**Kick-off: reusable tip box with tray, 200 µL**

Labs that buy loose or refill-packed pipette tips need a box to keep them clean, upright and ready to pick up. We will supply it empty, as a lidded box with a tray for 96 tips. Plan for 300,000 boxes a year.

**Tips and pipettes.** The tips hang in 5.8 mm holes by a collar of 6.4 to 7.4 mm. They reach up to 49 mm below the collar's seat and 11 mm above it. The grid is 8 × 12 at 9 mm pitch, for 8- and 12-channel heads. Mounting takes about 15 N a tip, a whole row at once. The tips' seat may sink 1 mm at most.

**Size.** Closed, at most 145 × 115 × 75 mm over everything, and under 90 g empty. A set of tips weighs about 25 g.

**Handling**
- One thumb opens the lid with 3 to 10 N. It shuts with 5 to 15 N and a click that can be felt.
- The lid opens at least 90°, stays open by itself and stays with the box. It must also come off and go back by hand, with under 20 N, to serve as a loose cover.
- A full box can be carried by its lid.
- Users refill tip by tip or swap the whole tray. The tray goes in with under 30 N and stays put under a 10 N pull.
- With the lid open and the tray out, the box stands on a 10° slope.
- Full boxes stack five high without sliding off each other.

**Environment.** The box is autoclaved shut with its tips at 121 °C, for 100 cycles. Steam must get in and dust must stay out. It is washed in water and detergent and wiped with 70% ethanol.

**Recognition.** Yellow is the code for 200 µL. It must show with the box shut, and the user must be able to see whether tips are left.

Processes and suppliers are open.

# The design

**Stacking up the height**

The tip fixes the box's height. I put the floor's upper face 1.8 mm above the bench. A tip hanging 49 mm, with 1.5 mm to spare, puts the deck at 52.3 mm. Another 11 mm of collar and 1 mm of air puts the lid's ceiling at 64.3 mm. With the lid's wall, its rails and its stacking studs the box comes to 67.5 mm, inside the 75 mm allowed.

Two load cases matter at the deck. A 12-channel head presses 12 × 15 = 180 N along the box, and an 8-channel head presses 120 N across it. The other loads are small. A full box weighs about 1 N, so the bottom lid of a stack of five carries 4 N.

Moulding the holes into the tub would save a piece, but the deck would close off the space above the floor and no core could get out. Users also want to swap the whole tray. So there are three pieces: base, tray and lid.

All three are medical polypropylene. It stands 121 °C steam, detergent and ethanol, and it bends often without cracking, so it can be its own spring. Polycarbonate is clearer and stiffer, but at 1.2 g/cm³ against 0.9 the same box would weigh 79 × 1.2 / 0.9 = 105 g, over the limit. The base and lid stay translucent to show the tips. The tray is yellow, and its edge shows as a band round the shut box.

**A deck that takes a row of tips**

A plain perforated plate is the simplest deck. Between holes only 9 − 5.8 = 3.2 mm of each pitch carries load. To hold the sag to 1 mm under the 12-channel head, that plate would have to be about 7.5 mm thick. It would weigh some 45 g, half the allowance, and cool slowly. Instead the deck is 1.2 mm thick, with a 0.9 mm rib between every two rows, eleven in all, tied by three long ribs. The ribs reach 12.6 mm below the deck in the middle.

One rib with its strip of deck has a second moment of area of about 245 mm⁴. Under the 12-channel head it takes 180 / 11 = 16.4 N over a 78 mm span. With a modulus of 1400 MPa it sags 16.4 × 78³ / (48 × 1400 × 245) = 0.5 mm, at about 11 MPa.

The 8-channel head is harder on the deck, because its 120 N falls between two ribs. If those two carried it alone, they would sag 1.2 mm at about 22 MPa. The long ribs pass some of the load to their neighbours, but I don't count on how much until it is measured. It should be enough: to hand a quarter of the load to the next rib on either side, 10 N each, the three long ribs bend only 5 × 10 × 9³ / (6 × 1400 × 245) = 0.02 mm. Four ribs then sink together, by about 1.2 / 2 = 0.6 mm. Even at 1.2 mm the longest tip stays clear of the floor.

Each hole is 5.8 mm with a 6.0 mm mouth, which leaves a flat seat under the smallest collar.

The deck stands on a skirt that rises 8.3 mm above the tray's flange, inside the lid. That overlap is the dust barrier, and with no gasket steam still gets in. The flange lies on the base's rim at 43 mm, so mounting force goes down through the walls to the feet.

**Swapping the tray**

A tray that only rests in place would lift with a sticking tip. Screws would need a tool. I hang a 0.8 mm thick tab from the flange at the middle of each long side, with two hooks on each that reach 0.7 mm under a ledge on the base. The hooks are ramped both ways, so a push seats the tray and a pull frees it. I estimate 11 N in and 16 N out. Lugs on the middle ribs centre the tray and back the base's thin walls, with about 0.25 mm of play a side. Both tabs are notched round the base's latch catch, so the tray fits either way round.

**A lid that swings, clicks and comes off**

A living hinge would join lid and base in one shot, but then the lid could not come off. A steel rod means an extra part to lose. I mould two 2.4 mm pins on the base, each between two cheeks. On the lid, two 1.5 mm forks straddle each pin as its bearing, and a sprung clip between them reaches 0.6 mm under the pin. The forks take the load of the open stop, and the clip only keeps the lid from lifting off. I estimate 8.5 N to pull the lid off and 17 N to push it on.

The lid's centre of mass lies roughly 46 mm in front of the pins and 18 mm above them, so it passes over the pins at about 68°. From there its weight opens it. At 100° its rear wall lands on the flat tops of the cheeks.

A friction-fit lid needs a standing squeeze, and 100 steam cycles would relax it. A latch can sit unstressed when shut. A tongue hangs from the lid's front edge, and its barb reaches 1.85 mm under the catch. The barb's top slopes 15°. If the whole 1 N of a full box hung there without friction, the slope would push the barb outward with 0.27 N. I estimate that lid, tongue and both base walls together give 1.75 mm/N, so it would move 0.5 mm of its 1.85 mm. A thumb pushing up under the tongue's lip bends the barb clear and lifts the lid in one move.

The ramp under the barb sets the shutting force. If it reached 2.3 mm inward over 1.85 mm of height, a slope of 1.24, the lid would shut at 5 N with friction of 0.4, but at only 3.6 N with 0.3. So the barb has a nose 0.7 mm high, which leaves the ramp 1.4 mm of height and a slope of 1.64. The force goes with (slope + friction) / (1 − slope × friction). With friction of 0.3 that makes 3.6 × 3.83 / 2.46 = 5.6 N, and with 0.4 it makes 5 × 5.96 / 3.27 = 9.1 N. That leaves out that the bending tongue and the lid, still about 1° open, lay the ramp roughly 4° flatter as it passes the catch. The slope of 1.64 then acts as 1.93, and the 1.24 as 1.44. With friction of 0.4 that makes up to 5 × 10.2 / 4.34 = 12 N. A still blunter ramp would come too near to jamming: this one reaches 15 N at a friction of about 0.42.

**Three straight-pull tools**

Walls this thin, with clips, forks and 96 holes, call for injection moulding at 300,000 a year. Thermoforming could make a plain cover, but not the forks or the barb. At an estimated 20 s a shot for the slowest piece, one cavity each is enough: 300,000 × 20 s is about 1,700 hours.

I want no side cores, so every undercut has to be reached along the pull:
- **Base:** the parting follows the rim and steps down through the pins' axes. The arched panels run open to the bottom. The edge gate sits on an end rib, so no stub stands below the feet.
- **Tray:** windows in the flange let steel reach down to form the hooks. The cavity carries the 96 pins.
- **Lid:** a window above the barb does the same job. The edge gate is at one end.

Where the mould halves shut on each other along these edges, the faces lean 3° so that they don't gall.

Nothing is bought in. Assembly starts with the base in a nest. The tray is pressed down until both tabs click, the lid is pushed onto its pins, swung once and latched.

**Against the brief**

- Tips: met. 96 holes at 9 mm pitch, 1.5 mm clear of the floor and 1.0 mm clear of the lid.
- Deck sag of 1 mm: to be tested. About 0.5 mm under twelve tips and 0.6 mm under eight, but up to 1.2 mm under eight if the ribs don't share. In that case they must get deeper.
- Size: met, 128 × 100.4 × 67.5 mm over hinge, thumb lip and studs, against 145 × 115 × 75 mm.
- Mass: met, 79 g against 90 g.
- Thumb opening, 3 to 10 N: to be tested, estimated at 6 N.
- Shutting, 5 to 15 N: to be tested. I estimate 9.1 to 12 N, but 5.6 N if friction is 0.3 and not 0.4. With less friction still, the click may be too light, and with friction above about 0.42 the lid may need more than 15 N, so it gets tried on the first shots. If it falls outside the range, the slope of the barb's ramp must change.
- Lid opens 90° and stays: met, 100°, held by its weight.
- Lid off and on under 20 N: to be tested, 8.5 and 17 N estimated.
- Carrying by the lid: to be tested. The latch has the margin worked above, and the rear clips, which share the load, let go at an estimated 8.5 N.
- Tray in under 30 N and held at 10 N: to be tested, 11 and 16 N estimated.
- 10° slope: to be tested. I estimate that it tips at 12°.
- Stack of five: to be tested. The bottom lid carries about 1 N a corner, and 1 mm studs sit in the feet above, but their rounded tops leave only 0.2 mm of upright side against a shove.
- 100 steam cycles, washing and ethanol: the material suits them. Flatness and snap forces after cycling are to be tested.
- Steam in, dust out: to be tested. The lid overlaps the skirt by 8.3 mm, without a seal.
- Yellow code and visible tips: the code is met, by a yellow band 3.5 mm high round the shut box. How well the tips show through the frosted lid is to be tested on moulded samples; if they don't, its finish must get clearer.

Some weak spots stay open. The open lid bears about 3 N at its edge. That is 3 × 89 / 6 = 45 N at the stop, and I expect the forks to start yielding from 4 to 5 N. The brief gives no load for the open lid, so I have to ask the buyer whether that is enough; if not, the forks must get thicker. The tongue is only 0.5 mm thick behind the barb's window, so filling and bending life need watching, and its bending strain must be worked out before release. The thumb lip stands 5 mm proud of the band. The base narrows to 80.2 × 120.8 mm at its feet, so it won't locate in a microplate nest.

design.py (build123d, millimetres) builds the pieces and their assembly, and ends with product, the parts list, where each made piece names the folder of its shop programs. Its other words: bodies: what moves as one, the first standing still; joints: a tree, each at 0 in the pose drawn; after: joints that move first; holds_by: the pair that keeps a setting, or hand, or load; stops: copies that meet at the end of a range; followers: pushed along until they touch; order: each copy with the way it comes from, and how far; show: about six seconds of the product at work; comes_out: pulls right out; limbs: a latch, tab or flap that bends as part of its piece; carries: the load of its use; yearly: how many are made in a year; spec: the ratings, loads, sizes and flows of such a product; turn: leaves its place by turning.

FILE: design.py
"""Reusable box for 96 pipette tips of 200 uL: base, tip tray and hinged push-on lid. The latch faces +X."""
from math import radians, tan

from build123d import *


WIDTH, LENGTH, HEIGHT, CORNER = 86, 128, 66.5, 4  # over the tray's band; to the top of the lid's rails
DRAFT, RIB_DRAFT, EDGE, PLAY = 1, 0.6, 0.8, 0.25
WINDOW, RELIEF = 1.2, 0.1  # the blades of steel over the tray's hooks, and how far a blade cuts into its arm
SHUT_OFF = 3  # lean of the edges of tabs, latch, clips and windows, along which cavity and core shut

# Base
RIM, RIM_INSET, BASE_FLARE, BASE_WALL, FOOT, FLOOR = 43, 1.1, 2.5, 1.4, 0.5, 1.3
ARCH_LONG, ARCH_SHORT, ARCH_TOP, ARCH_RISE, ARCH_R, ARCH_LEAN, ARCH_DEPTH = 95.5, 56.5, 29, 2.8, 12, 1.2, 1.3
END_RIBS, SIDE_RIBS, LEDGE_RIBS = (-20.7, 0, 20.7), (-39.7, -16, 16, 39.7), (-6.8, 6.8)
RIB, RIB_THIN, RIB_FOOT, RIB_INSET, RIB_LEAN = 1.1, 0.65, 22, 0.1, 1.8
STRIP_Y, STRIP_FOOT_W, STRIP_TOP_W, STRIP_FOOT_X, STRIP_TOP_X = 50.5, 2.7, 3.3, 40.1, 40.95
SOCKET_D, SOCKET_DEPTH = 5.7, 1.1  # take the studs of the box below
LEDGE_X, LEDGE_Z = 42.2, 37.7  # behind each of the tray's tabs
CATCH_W, CATCH_X, CATCH_Z, CATCH_TOP, CATCH_SLOPE = 10, 45.3, 37.3, 38, 15  # for the lid's latch; CATCH_Z is under its nose

# Tray
SEAT, BAND_FOOT, BAND, BAND_LEAD = 44, 40.5, 0.85, 0.3  # the lid sits on the flange at SEAT
DECK, DECK_WALL, SKIRT_WALL, SKIRT_FOOT, SKIRT_TOP = 52.3, 1.2, 1, 2.3, 3.7  # tips may hang 49 under the deck and stand 11 above it
COLUMNS, ROWS, PITCH, HOLE_D, HOLE_MOUTH, HOLE_LEAD = 8, 12, 9, 5.8, 6, 0.5  # tip hole 200, pitch 9
BAND_RIBS, BAND_RIB_H = (-54.5, -48, 48, 54.5), 0.2
WEB, WEB_FOOT, WEB_SLOPE, LONG_WEBS = 0.9, 38.5, 70, 3  # ribs under the deck
TAB_W, TAB_X, TAB_WALL, TAB_FOOT, TAB_SLIT = 23, 42.4, 0.8, 35.5, 1
TAB_LIP_X, TAB_LIP, TAB_LEAN, TAB_LEAD = 44.4, 0.9, 0.1, 0.5
HOOK_Y, HOOK_W, HOOK_X, HOOK_Z, HOOK_SLOPE = 9.5, 3, 41.45, 37.15, 25
LUG_LEAD = 2

# Lid
LID_INSET, LID_FLARE, LID_WALL, LIP = 0.2, 2.2, 1.5, 0.9
PANEL_TOP, PANEL_MID, PANEL_END, PANEL_TAPER, PANEL_DEPTH, PANEL_WALL = 65.4, 58, 44.5, 4.5, 0.7, 1.1
RECESS_W, RECESS_X, RECESS_Z = 20, 39, 57
STUD_X, STUD_Y, STUD_D, STUD_H = 35, 54.7, 5.2, 1
LID_RIB_X, LID_RIB_Y, LID_RIB = 38, 48, 0.8
LATCH_W, LATCH_X, LATCH_WALL, LATCH_FOOT = 20, CATCH_X + PLAY, 0.7, 34.5
RIDGE_H, RIDGE_Z, RIDGE_PITCH, RIDGES = 0.2, 40.5, 1.5, 3  # steps that leave the cavity freely
THUMB_X, THUMB_LIP = 48, 1.2  # lip at the latch's foot
BARB_W, BARB_X, BARB_Z, BARB_NOSE = 9, 43.45, 36.6, 0.7  # the higher the nose, the blunter the ramp under it
BROW_W, BROW_X, BROW_Z, BROW_RISE = 26, 42.6, 44.5, 5.5

# Hinge
HINGE_X, HINGE_Y, HINGE_Z, PIN_D, OPEN = -46, 28, BAND_FOOT - PLAY, 2.4, 100
FORK, FORK_Y, FORK_R, FORK_BACK, FORK_H, FORK_LEAD = 1.5, 6.25, 2.7, 4, 7, 1
CLIP_W, CLIP_WALL, CLIP_X, CLIP_LIP, CLIP_RAMP = 9, 1.1, 1.35, 0.6, 0.9  # its face and its lip lie so far in front of the pin's axis
CHEEK, CHEEK_BACK, CHAMFER = 1.6, 6.4, 0.4
CHEEK_Y = FORK_Y + (FORK + CHEEK) / 2 + PLAY
HINGE_W = 2 * (CHEEK_Y + CHEEK)


def outline(inset, corner=None):
    """The plan of the box, so far inside the tray's band."""
    return RectangleRounded(WIDTH - 2 * inset, LENGTH - 2 * inset, corner or CORNER - inset)


def flared(rim, end, flare, inset, stop, edge, shrink=0):
    """A body with hollow-curved sides that narrows by flare from rim to end, and ends at stop with a round edge."""
    with BuildPart() as body:
        for z in (rim, (rim + stop) / 2, stop):
            share = (z - rim) / (end - rim)
            bend = share * (1.7 - 0.7 * share)
            with BuildSketch(Plane.XY.offset(z)):
                outline(inset + flare * bend, max(CORNER - inset - shrink * bend, EDGE))
        loft()
        fillet(body.faces().sort_by_distance((0, 0, end))[0].edges(), edge)
    return body.part


def tub(inset, floor):
    return flared(RIM, 0, BASE_FLARE, RIM_INSET + inset, floor, EDGE / 2)


def cap(inset, top, edge):
    return flared(SEAT, HEIGHT, LID_FLARE, LID_INSET + inset, top, edge, LID_FLARE / 2)


def fin(*levels):
    """A drafted plate through its levels (z, size in x, size in y)."""
    with BuildPart() as plate:
        for z, *size in levels:
            with BuildSketch(Plane.XY.offset(z)):
                Rectangle(*size)
        loft(ruled=True)
    return plate.part


def lane(width, level, foot, top):
    """A slice across the box, so wide at level, that narrows toward its foot by the shut-off angle."""
    return fin(*[(z, 2 * WIDTH, width + 2 * (z - level) * tan(radians(SHUT_OFF))) for z in (foot, top)])


def blade(tip, arm, width, foot, top):
    """Room for steel that reaches down in front of an arm: it shuts on three sides, and the fourth forms the arm."""
    shut, draft = ((top - foot) * tan(radians(angle)) for angle in (SHUT_OFF, RIB_DRAFT))
    with BuildPart() as body:
        with BuildSketch(Plane.XZ):
            Polygon((tip, foot), (arm, foot), (arm + draft, top), (tip - shut, top), align=None)
        extrude(amount=width, both=True)
        add(lane(width, foot, foot, top), mode=Mode.INTERSECT)
    return body.part


def arches(grow):
    """The arched panels of all four walls, drawn right through the base."""
    with BuildPart() as body:
        for plane, span in ((Plane.YZ, ARCH_LONG), (Plane.XZ, ARCH_SHORT)):
            half, top = span / 2 + grow, ARCH_TOP + grow
            left, right = (ARCH_LEAN - half, top - ARCH_RISE), (half - ARCH_LEAN, top - ARCH_RISE)
            with BuildSketch(plane) as arch:
                with BuildLine():
                    Polyline(left, (-half, -1), (half, -1), right)
                    ThreePointArc(right, (0, top), left)
                make_face()
                fillet(arch.vertices().group_by(Axis.Y)[-1], ARCH_R + grow)
            extrude(amount=LENGTH, both=True)
    return body.part


def hinge_bracket():
    """A pin between two cheeks that reach round the tray's band. The open lid's rear wall lies on their flat tops."""
    wall, front, back = RIM_INSET - WIDTH / 2, HINGE_X + FORK_R, HINGE_X - CHEEK_BACK
    top = HINGE_Z + Vector(LID_INSET - WIDTH / 2 - HINGE_X, SEAT - HINGE_Z).rotate(Axis.Z, OPEN).Y
    with BuildPart() as bracket:
        with BuildSketch(Plane.XZ):
            Polygon((wall + 2, ARCH_TOP), (wall + 2, RIM), (wall, RIM), (wall - RELIEF / 2, HINGE_Z), (front, HINGE_Z),
                    (front - RELIEF / 2, top), (back + RELIEF / 2, top), (back, HINGE_Z), align=None)
        extrude(amount=2 * CHEEK_Y, both=True)
        with BuildPart(mode=Mode.INTERSECT):
            with GridLocations(0, 2 * CHEEK_Y, 1, 2):
                add(fin((ARCH_TOP, 2 * WIDTH, CHEEK - PLAY), (HINGE_Z, 2 * WIDTH, CHEEK), (RIM, 2 * WIDTH, CHEEK)))
            # Behind the band the wall is padded out, so that the core can reach down to the pin
            add(blade(wall - PLAY, wall + 1, HINGE_W, HINGE_Z, RIM))
        chamfer(bracket.edges().filter_by_position(Axis.Z, top - 0.01, top + 0.01), CHAMFER)
        with Locations((HINGE_X, 0, HINGE_Z)):
            Cylinder(PIN_D / 2, 2 * CHEEK_Y, rotation=(90, 0, 0))
    return bracket.part


def catch():
    """The shelf on the front wall under which the lid's barb hooks."""
    wall, root = LEDGE_X - BASE_WALL, TAB_X + TAB_WALL
    under = CATCH_Z - (CATCH_X - root) * tan(radians(CATCH_SLOPE))
    with BuildPart() as body:
        with BuildSketch(Plane.XZ):
            Polygon((wall, RIM), (wall, under), (root, under), (CATCH_X, CATCH_Z), (CATCH_X, CATCH_TOP),
                    (LEDGE_X + RELIEF / 2, CATCH_TOP), (LEDGE_X, RIM), align=None)
        extrude(amount=CATCH_W, both=True)
        add(lane(CATCH_W, CATCH_TOP, under, RIM), mode=Mode.INTERSECT)
    return body.part


def make_base():
    with BuildPart() as base:
        add(tub(0, 0))
        # Ribs from the arches up into the notches of the tray's band
        top, foot = 2 * RIB_INSET, 2 * (RIB_INSET + RIB_LEAN)
        with Locations(*[(x, 0) for x in END_RIBS]):
            add(fin((RIB_FOOT, RIB_THIN, LENGTH - foot), (RIM, RIB, LENGTH - top)))
        with Locations(*[(0, y) for y in SIDE_RIBS]):
            add(fin((RIB_FOOT, WIDTH - foot, RIB_THIN), (RIM, WIDTH - top, RIB)))
        # Ledges for the tray's hooks, each on two ribs
        with BuildSketch(Plane.XY.offset(RIM)):
            Rectangle(2 * LEDGE_X, TAB_W)
        extrude(amount=LEDGE_Z - RIM, taper=RIB_DRAFT)
        with Locations(*[(0, y) for y in LEDGE_RIBS]):
            add(fin((RIB_FOOT, WIDTH - foot, RIB_THIN), (LEDGE_Z, 2 * LEDGE_X - top, RIB)))
        # Arched panels, set in; what is left at the corners forms the feet
        add(arches(0), mode=Mode.SUBTRACT)
        add(tub(ARCH_DEPTH, FOOT))
        # Strips down to the feet
        with GridLocations(0, 2 * STRIP_Y, 1, 2):
            add(fin((0, 2 * STRIP_FOOT_X, STRIP_FOOT_W), (ARCH_TOP, 2 * STRIP_TOP_X, STRIP_TOP_W)))
        with GridLocations(0, 2 * HINGE_Y, 1, 2):
            add(hinge_bracket())
        add(catch())
        # The inside follows the panels, for an even wall
        with BuildPart(mode=Mode.SUBTRACT):
            add(tub(BASE_WALL, FOOT + FLOOR))
            add(arches(BASE_WALL), mode=Mode.SUBTRACT)
            add(tub(BASE_WALL + ARCH_DEPTH, FOOT + FLOOR))
            # Behind the ledges it runs straight, for the tray's lugs
            with BuildSketch(Plane.XY.offset(RIM)):
                Rectangle(WIDTH - 2 * (RIM_INSET + BASE_WALL) + RELIEF / 2, TAB_W - 2 * BASE_WALL)
            extrude(amount=LEDGE_Z + BASE_WALL - RIM, taper=RIB_DRAFT)
        # The feet are cored out, and each has a stacking socket
        inset, pad = RIM_INSET + BASE_FLARE + BASE_WALL, SOCKET_D + 2 * BASE_WALL
        with BuildSketch():
            Rectangle(WIDTH - 2 * inset, 2 * STUD_Y - pad)
            Rectangle(2 * STUD_X - pad, LENGTH - 2 * inset)
        extrude(amount=FOOT, mode=Mode.SUBTRACT)
        with GridLocations(2 * STUD_X, 2 * STUD_Y, 2, 2):
            Hole(SOCKET_D / 2, SOCKET_DEPTH)
    return base.part


def skirt(inset, top):
    """The tray's raised body, so far inside its outer face."""
    lean = (SKIRT_TOP - SKIRT_FOOT) / (DECK - SEAT)
    with BuildPart() as body:
        for z in (RIM, top):
            with BuildSketch(Plane.XY.offset(z)):
                outline(inset + SKIRT_FOOT + lean * (z - SEAT), CORNER - RIM_INSET - inset)
        loft()
    return body.part


def catch_notch():
    """Each tab straddles the base's catch, so the tray fits either way round."""
    return fin((TAB_FOOT, 2 * WIDTH, CATCH_W + 2 * (PLAY + BAND_LEAD)), (CATCH_TOP + PLAY, 2 * WIDTH, CATCH_W + 2 * PLAY))


def tabs():
    """A sprung tab on each long side. Fingers under the lips ease the hooks free and lift the tray."""
    back, face = TAB_X + TAB_LEAN, TAB_X + TAB_WALL
    with BuildPart() as body:
        with BuildSketch(Plane.XZ):
            Polygon((TAB_X, SEAT), (back, TAB_FOOT + TAB_LEAD), (back + TAB_LEAD, TAB_FOOT), (TAB_LIP_X, TAB_FOOT),
                    (TAB_LIP_X, TAB_FOOT + TAB_LIP), (face + TAB_LEAN, TAB_FOOT + TAB_LIP + PLAY), (face, SEAT), align=None)
        extrude(amount=TAB_W, both=True)
        mirror(about=Plane.YZ)
        add(lane(TAB_W, SEAT, TAB_FOOT, SEAT), mode=Mode.INTERSECT)
        add(catch_notch(), mode=Mode.SUBTRACT)
    return body.part


def hook_windows():
    """The flange is open above each hook, for the steel that forms it."""
    with BuildPart() as windows:
        with GridLocations(0, 2 * HOOK_Y, 1, 2):
            add(blade(TAB_X + RELIEF - WINDOW, TAB_X + RELIEF, HOOK_W, HOOK_Z, SEAT))
        mirror(about=Plane.YZ)
    return windows.part


def hooks():
    """Two hooks on each tab, ramped both ways: the tray is pressed in and pulled out."""
    back = TAB_X + 0.3
    top = HOOK_Z + 0.1 + (back - HOOK_X) * tan(radians(HOOK_SLOPE))
    with BuildPart() as body:
        with BuildSketch(Plane.XZ):
            Polygon((back, top), (HOOK_X, HOOK_Z + 0.1), (HOOK_X, HOOK_Z - 0.1), (back, TAB_FOOT + 0.8 * TAB_LEAD), align=None)
        extrude(amount=TAB_W, both=True)
        with BuildPart(mode=Mode.INTERSECT), GridLocations(0, 2 * HOOK_Y, 1, 2):
            add(lane(HOOK_W, HOOK_Z, TAB_FOOT, SEAT))
        mirror(about=Plane.YZ)
    return body.part


def lugs():
    """The middle ribs end in lugs with a lead-in: they centre the tray, and back the base's walls against hooks and latch."""
    with BuildPart() as body:
        for plane, size, lean, reach in ((Plane.XZ, WIDTH, RELIEF / 4, PITCH), (Plane.YZ, LENGTH, PLAY, 2 * PITCH)):
            out = size / 2 - RIM_INSET - BASE_WALL - PLAY
            side = [(out, RIM), (out - lean, BAND_FOOT), (out - lean - LUG_LEAD, WEB_FOOT)]
            with BuildSketch(plane):
                Polygon(*[(-u, z) for u, z in side], *reversed(side), align=None)
            extrude(amount=reach + WEB, both=True)
    return body.part


def make_tray():
    with BuildPart() as tray:
        add(skirt(0, DECK))
        fillet(tray.faces().sort_by(Axis.Z)[-1].edges(), EDGE)
        # Flange, turned down over the base's rim as a band, ribbed near the corners and with a lead-in
        with BuildSketch(Plane.XY.offset(SEAT)):
            outline(0)
        extrude(amount=BAND_FOOT - SEAT, taper=DRAFT)
        with Locations(*[(0, y) for y in BAND_RIBS]):
            add(fin((BAND_FOOT, WIDTH + BAND_RIB_H, RIB_THIN), (SEAT, WIDTH + 2 * BAND_RIB_H, RIB)))
        with BuildSketch(Plane.XY.offset(BAND_FOOT)):
            outline(BAND)
        extrude(amount=RIM - BAND_FOOT, mode=Mode.SUBTRACT)
        chamfer(tray.faces().sort_by(Axis.Z)[0].inner_wires()[0].edges(), BAND_LEAD)
        # Notches for the base's ribs, and beside the tabs
        gap, mouth = RIB + 2 * PLAY, RIB + 2 * (PLAY + BAND_LEAD)
        with Locations(*[(x, 0) for x in END_RIBS]):
            add(fin((BAND_FOOT, mouth, 2 * LENGTH), (RIM, gap, 2 * LENGTH)), mode=Mode.SUBTRACT)
        with Locations(*[(0, y) for y in SIDE_RIBS]):
            add(fin((BAND_FOOT, 2 * WIDTH, mouth), (RIM, 2 * WIDTH, gap)), mode=Mode.SUBTRACT)
        with Locations((0, 0, RIM)):
            Box(2 * WIDTH, TAB_W + 2 * TAB_SLIT, RIM, align=(Align.CENTER, Align.CENTER, Align.MAX), mode=Mode.SUBTRACT)
        add(skirt(SKIRT_WALL, DECK - DECK_WALL), mode=Mode.SUBTRACT)
        fillet(tray.faces().filter_by(Plane.XY).sort_by(Axis.Z)[-2].edges(), EDGE / 2)
        # A rib between every two rows of holes, tied by three along the tray
        with BuildPart():
            for counts, size in (((LONG_WEBS, 1), (WEB, LENGTH)), ((1, ROWS - 1), (WIDTH, WEB))):
                with BuildSketch(Plane.XY.offset(DECK - DECK_WALL)), GridLocations(2 * PITCH, PITCH, *counts):
                    Rectangle(*size)
                extrude(amount=WEB_FOOT - DECK + DECK_WALL, taper=RIB_DRAFT)
            with BuildPart(mode=Mode.INTERSECT):
                add(skirt(SKIRT_WALL / 2, DECK))
                with BuildSketch(Plane.XY.offset(RIM)):
                    Rectangle(WIDTH - 2 * (SKIRT_FOOT + SKIRT_WALL), LENGTH - 2 * (SKIRT_FOOT + SKIRT_WALL))
                extrude(amount=WEB_FOOT - RIM, taper=WEB_SLOPE)
                add(lugs())
        # Tip holes, with a lead-in that leaves a flat seat for collars from 6.4
        with Locations((0, 0, DECK)), GridLocations(PITCH, PITCH, COLUMNS, ROWS):
            Hole(HOLE_D / 2, DECK_WALL)
            Cone(HOLE_D / 2, HOLE_MOUTH / 2, HOLE_LEAD, align=(Align.CENTER, Align.CENTER, Align.MAX), mode=Mode.SUBTRACT)
        add(tabs())
        add(hook_windows(), mode=Mode.SUBTRACT)
        add(hooks())
    return tray.part


def panel(grow, foot):
    """The lid's barrel-shaped middle, which runs down both ends to foot."""
    with BuildPart() as body:
        for z, taper in ((foot, PANEL_TAPER), (HEIGHT, 0)):
            end, mid = (PANEL_END - taper) / 2 + grow, (PANEL_MID - taper) / 2 + grow
            with BuildSketch(Plane.XY.offset(z)):
                with BuildLine():
                    ThreePointArc((end, -LENGTH / 2), (mid, 0), (end, LENGTH / 2))
                    Line((end, LENGTH / 2), (-end, LENGTH / 2))
                    ThreePointArc((-end, LENGTH / 2), (-mid, 0), (-end, -LENGTH / 2))
                    Line((-end, -LENGTH / 2), (end, -LENGTH / 2))
                make_face()
        loft()
    return body.part


def recesses(grow):
    """The finger recesses in both long walls."""
    with BuildPart() as body:
        with BuildSketch(Plane.XY.offset(RECESS_Z - grow)), GridLocations(2 * RECESS_X + RECESS_W, 0, 2, 1):
            RectangleRounded(RECESS_W + 2 * grow, RECESS_W + 2 * grow, EDGE + grow)
        extrude(amount=HEIGHT - RECESS_Z + 2 * grow, taper=-DRAFT)
    return body.part


def forks():
    """Two stiff plates that straddle a hinge pin. The open stop presses the pin against their rear prongs, across the mouth."""
    slot, seat, wall = (PIN_D + PLAY) / 2, SEAT - HINGE_Z, LID_WALL + 1 - WIDTH / 2 - HINGE_X
    knee = (CHAMFER - FORK_BACK, seat + FORK_R)
    with BuildPart() as body:
        with BuildSketch(Plane.XZ.shift_origin((HINGE_X, 0, HINGE_Z))) as side:
            Circle(FORK_R)
            Polygon((0, -FORK_R), (FORK_R, 0), (FORK_R + RELIEF / 2, seat), (wall, seat), (wall, seat + FORK_H), knee,
                    (-FORK_BACK, seat), (CHAMFER - FORK_BACK, -FORK_R), align=None)
            fillet(side.vertices().sort_by_distance(knee)[0], FORK_R)
            Circle(slot, mode=Mode.SUBTRACT)
            mouth = [(slot, 0), (slot, -slot), (slot + FORK_LEAD, -FORK_R)]
            Polygon(*[(-x, z) for x, z in mouth], *reversed(mouth), align=None, mode=Mode.SUBTRACT)
        extrude(amount=2 * FORK_Y, both=True)
        levels = ((HINGE_Z - FORK_R, FORK - 2 * CHAMFER), (HINGE_Z - slot, FORK - 1.5 * RELIEF), (SEAT, FORK), (SEAT + FORK_H, FORK - RELIEF))
        with BuildPart(mode=Mode.INTERSECT), GridLocations(0, 2 * FORK_Y, 1, 2):
            add(fin(*[(z, 2 * WIDTH, thick) for z, thick in levels]))
    return body.part


def clip_lane():
    """The drafted width of a clip."""
    return lane(CLIP_W, SEAT, HINGE_Z - FORK_R, SEAT) + fin((SEAT, 2 * WIDTH, CLIP_W), (SEAT + LID_WALL, 2 * WIDTH, CLIP_W - RELIEF))


def clip():
    """A sprung jaw between the forks, whose lip snaps under the pin. It carries none of the stop's load."""
    seat, wall, lip = SEAT - HINGE_Z, LID_WALL - WIDTH / 2 - HINGE_X, -(PIN_D + RELIEF) / 2
    face, back, top = CLIP_X + RELIEF / 2, CLIP_X + CLIP_WALL, seat + LID_WALL
    with BuildPart() as body:
        with BuildSketch(Plane.XZ.shift_origin((HINGE_X, 0, HINGE_Z))):
            Polygon((wall, seat), (wall, top), (face, top), (CLIP_X, lip + CLIP_RAMP), (CLIP_LIP, lip), (CLIP_LIP, lip - 1.5 * RELIEF),
                    (PIN_D / 2, lip - PIN_D / 2), (back, lip + RELIEF), (back + RELIEF / 2, seat), align=None)
        extrude(amount=CLIP_W, both=True)
        add(clip_lane(), mode=Mode.INTERSECT)
    return body.part


def barb_window():
    """The latch's shoulder is open above the barb, for the steel that forms it."""
    return blade(BARB_X, LATCH_X + RELIEF, BARB_W, BARB_Z, SEAT + LID_WALL)


def latch_lane():
    """The drafted width of the latch."""
    return lane(LATCH_W, SEAT, LATCH_FOOT, SEAT) + fin((SEAT, 2 * WIDTH, LATCH_W), (SEAT + LID_WALL, 2 * WIDTH, LATCH_W - RELIEF))


def latch():
    """A ridged tongue that hangs from the lid's rim, in front of the tray's tab. A thumb under its lip bends it clear and lifts the lid."""
    face, shoulder, root = LATCH_X + LATCH_WALL, SEAT + PANEL_WALL, WIDTH / 2 - LID_WALL
    ridges = [(face + RELIEF + (k + top) * RIDGE_H, RIDGE_Z - k * RIDGE_PITCH - top * RIDGE_H) for k in range(RIDGES) for top in (0, 1)]
    lip = [(ridges[-1][0], LATCH_FOOT + THUMB_LIP + CHAMFER), (THUMB_X, LATCH_FOOT + THUMB_LIP), (THUMB_X, LATCH_FOOT)]
    with BuildPart() as tongue:
        with BuildSketch(Plane.XZ) as side:
            Polygon((root, SEAT), (root, shoulder), (face, shoulder), *ridges, *lip, (LATCH_X + RELIEF, LATCH_FOOT), (LATCH_X, SEAT), align=None)
            for corner, radius in (((face, shoulder), PANEL_WALL), ((LATCH_X, SEAT), CHAMFER), (lip[1], CHAMFER)):
                fillet(side.vertices().sort_by_distance(corner)[0], radius)
        extrude(amount=LATCH_W, both=True)
        add(latch_lane(), mode=Mode.INTERSECT)
    return tongue.part


def barb():
    """Its ramp clicks it under the base's catch, where its sloped top holds the lid shut."""
    back = LATCH_X + LATCH_WALL / 3
    top = BARB_Z + (back - BARB_X) * tan(radians(CATCH_SLOPE))
    with BuildPart() as body:
        with BuildSketch(Plane.XZ):
            Polygon((LATCH_X + 2 * RELIEF, LATCH_FOOT), (back, LATCH_FOOT), (back, top), (BARB_X, BARB_Z), (BARB_X, BARB_Z - BARB_NOSE), align=None)
        extrude(amount=BARB_W, both=True)
        add(lane(BARB_W, BARB_Z, LATCH_FOOT, SEAT), mode=Mode.INTERSECT)
    return body.part


def make_lid():
    with BuildPart() as lid:
        add(cap(0, HEIGHT, EDGE))
        add(panel(0, SEAT + LIP), mode=Mode.SUBTRACT)
        add(cap(PANEL_DEPTH, PANEL_TOP, EDGE))
        add(recesses(0), mode=Mode.SUBTRACT)
        # Stacking studs
        with BuildPart() as studs:
            with BuildSketch(Plane.XY.offset(HEIGHT)), GridLocations(2 * STUD_X, 2 * STUD_Y, 2, 2):
                Circle(STUD_D / 2)
            extrude(amount=STUD_H)
            fillet(studs.edges().group_by(Axis.Z)[-1], EDGE)
        # Latch, under a raised, arched brow
        with BuildSketch(Plane((BROW_X, 0, BROW_Z), x_dir=(0, 1, 0), z_dir=(1, 0, tan(radians(DRAFT))))):
            with BuildLine():
                chord = Line((-BROW_W / 2, 0), (BROW_W / 2, 0))
                SagittaArc(chord @ 0, chord @ 1, BROW_RISE)
            make_face()
        extrude(amount=-LID_WALL)
        add(latch())
        add(barb_window(), mode=Mode.SUBTRACT)
        add(barb())
        with GridLocations(0, 2 * HINGE_Y, 1, 2):
            add(forks())
            add(clip())
        # The inside follows panel, recesses and studs, and leaves four ribs that end over the deck
        with BuildPart(mode=Mode.SUBTRACT):
            add(cap(LID_WALL, HEIGHT - LID_WALL, EDGE / 2))
            add(panel(LID_WALL, SEAT), mode=Mode.SUBTRACT)
            # Between its ribs the front wall is thicker, as the latch's spring
            with Locations((WIDTH / 2 - LID_INSET - LID_FLARE - LID_WALL, 0, SEAT)):
                Box(WIDTH, 2 * LID_RIB_Y, HEIGHT, align=(Align.MIN, Align.CENTER, Align.MIN), mode=Mode.SUBTRACT)
            add(cap(PANEL_WALL + PANEL_DEPTH, PANEL_TOP - PANEL_WALL, EDGE / 2))
            add(recesses(LID_WALL), mode=Mode.SUBTRACT)
            with BuildSketch(Plane.XY.offset(HEIGHT - LID_WALL)), GridLocations(2 * STUD_X, 2 * STUD_Y, 2, 2):
                Circle(STUD_D / 2 - LID_WALL)
            extrude(amount=STUD_H)
            with BuildSketch(Plane.XY.offset(HEIGHT)), GridLocations(WIDTH, 2 * LID_RIB_Y, 2, 2):
                Rectangle(WIDTH - 2 * LID_RIB_X, LID_RIB)
            extrude(amount=DECK + PLAY - HEIGHT, taper=RIB_DRAFT, mode=Mode.SUBTRACT)
    return lid.part


if __name__ == "__main__":
    assembly = Compound(children=[
        Location() * make_base(),  # Base-1
        Location() * make_tray(),  # Tray-1
        Location() * make_lid(),  # Lid-1
    ])

LATCH_BEND, TAB_BEND, CLIP_BEND, UNLATCHED, LID_LIFT, TRAY_LIFT = 16, 8, 8, 3, 25, 50
FINGER = [RECESS_X, 0, (RECESS_Z + HEIGHT) / 2]  # in the front recess
THUMB = [THUMB_X - 0.5, 0, LATCH_FOOT]  # under the latch's lip
TABS, CLIPS = {"front tab": 1, "rear tab": -1}, {"near clip": -HINGE_Y, "far clip": HINGE_Y}
LATCHED, CLIPPED, SNAPPED = ["latch", ["latch", "Base-1"]], [*CLIPS, ["Lid-1", "Base-1"]], [*TABS, ["Tray-1", "Base-1"]]

product = {
    "name": "Pipette tip box with tray for 96 tips of 200 uL",
    "yearly": 300000,
    "pieces": {
        "Base": {"folder": "base", "material": "PP medical", "finish": "frosted clear plastic"},
        "Tray": {"folder": "tray", "material": "PP medical", "finish": "#f5df3c plastic"},
        "Lid": {"folder": "lid", "material": "PP medical", "finish": "frosted clear plastic"},
    },
    "bodies": {"base": ["Base-1"], "tray": ["Tray-1"], "lid": ["Lid-1"]},
    "joints": [
        # The lid swings on the pins, or, once unlatched, is pulled off them and serves as a push-on cover; off the pins it is free in the hand
        {"name": "lid", "type": "turn-slide", "on": "base", "moves": "lid", "at": [HINGE_X, 0, HINGE_Z], "axis": [0, 0, 1], "about": [0, -1, 0],
         "range": {"turn": [0, OPEN], "slide": [0, LID_LIFT]}, "comes_out": True, "after": {"lid.turn": UNLATCHED}, "holds_by": "hand"},
        # Its hooks hold the tray at 0; once they are free, the hand does
        {"name": "tray", "type": "slide", "on": "base", "moves": "tray", "at": [0, 0, RIM], "axis": [0, 0, 1],
         "range": [0, TRAY_LIFT], "comes_out": True, "after": {"lid.turn": OPEN}, "holds_by": "hand"},
    ],
    "limbs": [
        # At the barb lid and tongue give 1.05 mm/N, the base's front wall 0.45 and its rear wall 0.25; here the tongue turns alone
        {"name": "latch", "of": "Lid-1", "box": [[BARB_X - 1, -LATCH_W, LATCH_FOOT - 1], [THUMB_X + 1, LATCH_W, SEAT - CHAMFER - 0.1]],
         "at": [(BARB_X + LATCH_X) / 2, 0, SEAT], "axis": [0, -1, 0], "range": [0, LATCH_BEND]},
        # At its hooks a tab and its flange give 0.15 mm/N, and the base's wall 0.2 mm, up to the lugs; here the tabs bend alone
        *[{"name": name, "of": "Tray-1",
           "box": [[side * (TAB_X + TAB_WALL) - 2, -(TAB_W + TAB_SLIT) / 2, TAB_FOOT - 1], [side * (TAB_X + TAB_WALL) + 2, (TAB_W + TAB_SLIT) / 2, RIM - 0.1]],
           "at": [side * (TAB_X + TAB_WALL / 2), 0, RIM], "axis": [0, -side, 0], "range": [0, TAB_BEND]} for name, side in TABS.items()],
        *[{"name": name, "of": "Lid-1",
           "box": [[HINGE_X, y - CLIP_W / 2 - PLAY, HINGE_Z - FORK_R], [HINGE_X + FORK_R, y + CLIP_W / 2 + PLAY, SEAT - 0.1]],
           "at": [HINGE_X + CLIP_X + CLIP_WALL / 2, y, SEAT], "axis": [0, -1, 0], "range": [0, CLIP_BEND]} for name, y in CLIPS.items()],
    ],
    "followers": [{"joint": limb, "between": [limb, "Base-1"], "toward": -1} for limb in ("latch", *TABS, *CLIPS)],
    "stops": [
        {"joint": "lid.turn", "at": 0, "between": ["Lid-1", "Tray-1"]},
        {"joint": "lid.turn", "at": OPEN, "between": ["Lid-1", "Base-1"]},
        {"joint": "tray", "at": 0, "between": ["Tray-1", "Base-1"]},
    ],
    "order": [{"put": ["Base-1"]}, {"put": ["Tray-1"], "from": [0, 0, 1], "travel": 20}, {"put": ["Lid-1"], "from": [0, 0, 1], "travel": 25}],
    "show": [
        {"move": {"lid.turn": UNLATCHED}, "seconds": 0.5},
        {"move": {"lid.turn": OPEN}, "seconds": 1.3},
        {"move": {"tray": TRAY_LIFT}, "seconds": 1.2},
        {"move": {"tray": 0}, "seconds": 1.2},
        {"move": {"lid.turn": UNLATCHED}, "seconds": 1.3},
        {"move": {"lid.turn": 0}, "seconds": 0.5},
    ],
    "carries": [{"on": ["Lid-1"], "newtons": 5}],  # a stack of five filled boxes
    "spec": {
        "mates": [["Tray-1", "tip hole 200"], ["Tray-1", "pitch 9"]],
        "wetted": ["Base-1", "Tray-1", "Lid-1"], "meets": ["water", "ethanol", "autoclave"], "range_c": [4, 121], "grams": 79,
        "loads": [{"on": "Tray-1", "newtons": ROWS * 15, "way": [0, 0, -1]}],  # mounting a row of twelve tips, 15 N each
        "acts": [
            {"act": "lift", "mate": "the box below", "grip": "Base-1", "at": [PITCH, RIM_INSET - LENGTH / 2, BAND_FOOT - 2],
             "by": ["its weight"], "curve": [[0, 0.8], [5, 0.8]], "source": "worked"},
            {"act": "thumb the latch open", "joint": "lid.turn", "from": 0, "to": UNLATCHED, "grip": "latch", "at": THUMB, "hold": "Base-1",
             "by": LATCHED, "curve": [[0, 0.1], [0.1, 0.1], [0.5, 6], [0.7, 0.6], [1.3, 0.6], [1.5, -0.7], [2.1, 0.1], [UNLATCHED, 0.1]], "source": "worked"},
            {"act": "swing the lid open", "joint": "lid.turn", "from": UNLATCHED, "to": OPEN, "grip": "Lid-1", "at": FINGER, "hold": "Base-1",
             "by": ["its weight"], "curve": [[UNLATCHED, 0.12], [68, 0], [OPEN, -0.07]], "source": "worked"},
            {"act": "tip on", "mate": "tip 200", "grip": "Tray-1", "at": [PITCH / 2, PITCH / 2, DECK], "hold": "Base-1",
             "by": ["the pipette's cone wedges in the tip, whose collar bears on the deck"], "curve": [[0, 0], [6.4, 1], [7, 15]], "source": "worked"},
            {"act": "shut the lid until it clicks", "joint": "lid.turn", "from": OPEN, "to": 0, "grip": "Lid-1", "at": [STUD_X, 0, HEIGHT], "hold": "Base-1",
             "by": LATCHED, "curve": [[OPEN, 0.07], [68, 0], [2.1, -0.12], [1, 9.1], [0.9, 0.5], [0.4, 0.5], [0.2, 0], [0, 0]], "source": "worked"},
            {"act": "pull the lid off", "joint": "lid.slide", "from": 0, "to": LID_LIFT, "grip": "Lid-1", "at": FINGER, "hold": "Base-1",
             "by": CLIPPED, "curve": [[0, 0.2], [0.1, 0.2], [0.7, 8.5], [1.4, 3.5], [2.5, 0.2], [LID_LIFT, 0.2]], "source": "worked"},
            {"act": "push the lid on", "joint": "lid.slide", "from": LID_LIFT, "to": 0, "grip": "Lid-1", "at": [0, 0, PANEL_TOP], "hold": "Base-1",
             "by": CLIPPED, "curve": [[LID_LIFT, -0.2], [3, -0.2], [2, 17], [1.4, 3.5], [0.5, -1], [0, 0]], "source": "worked"},
            {"act": "take the tray out", "joint": "tray", "from": 0, "to": TRAY_LIFT, "grip": "Tray-1", "at": [PITCH, -LENGTH / 2, RIM], "hold": "Base-1",
             "by": SNAPPED, "curve": [[0, 0.2], [0.5, 16], [0.8, 3], [2.5, 3], [3, 0.6], [6.5, 0.2], [TRAY_LIFT, 0.2]], "source": "worked"},
            {"act": "press a refill tray in", "joint": "tray", "from": TRAY_LIFT, "to": 0, "grip": "Tray-1", "at": [0, 0, DECK], "hold": "Base-1",
             "by": SNAPPED, "curve": [[TRAY_LIFT, -0.2], [7, -0.2], [6, 5], [5.7, 0.4], [3, 0.4], [2.5, 11], [2.3, 3], [0.6, 3], [0.3, -1], [0, 0]],
             "source": "worked"},
        ],
    },
}
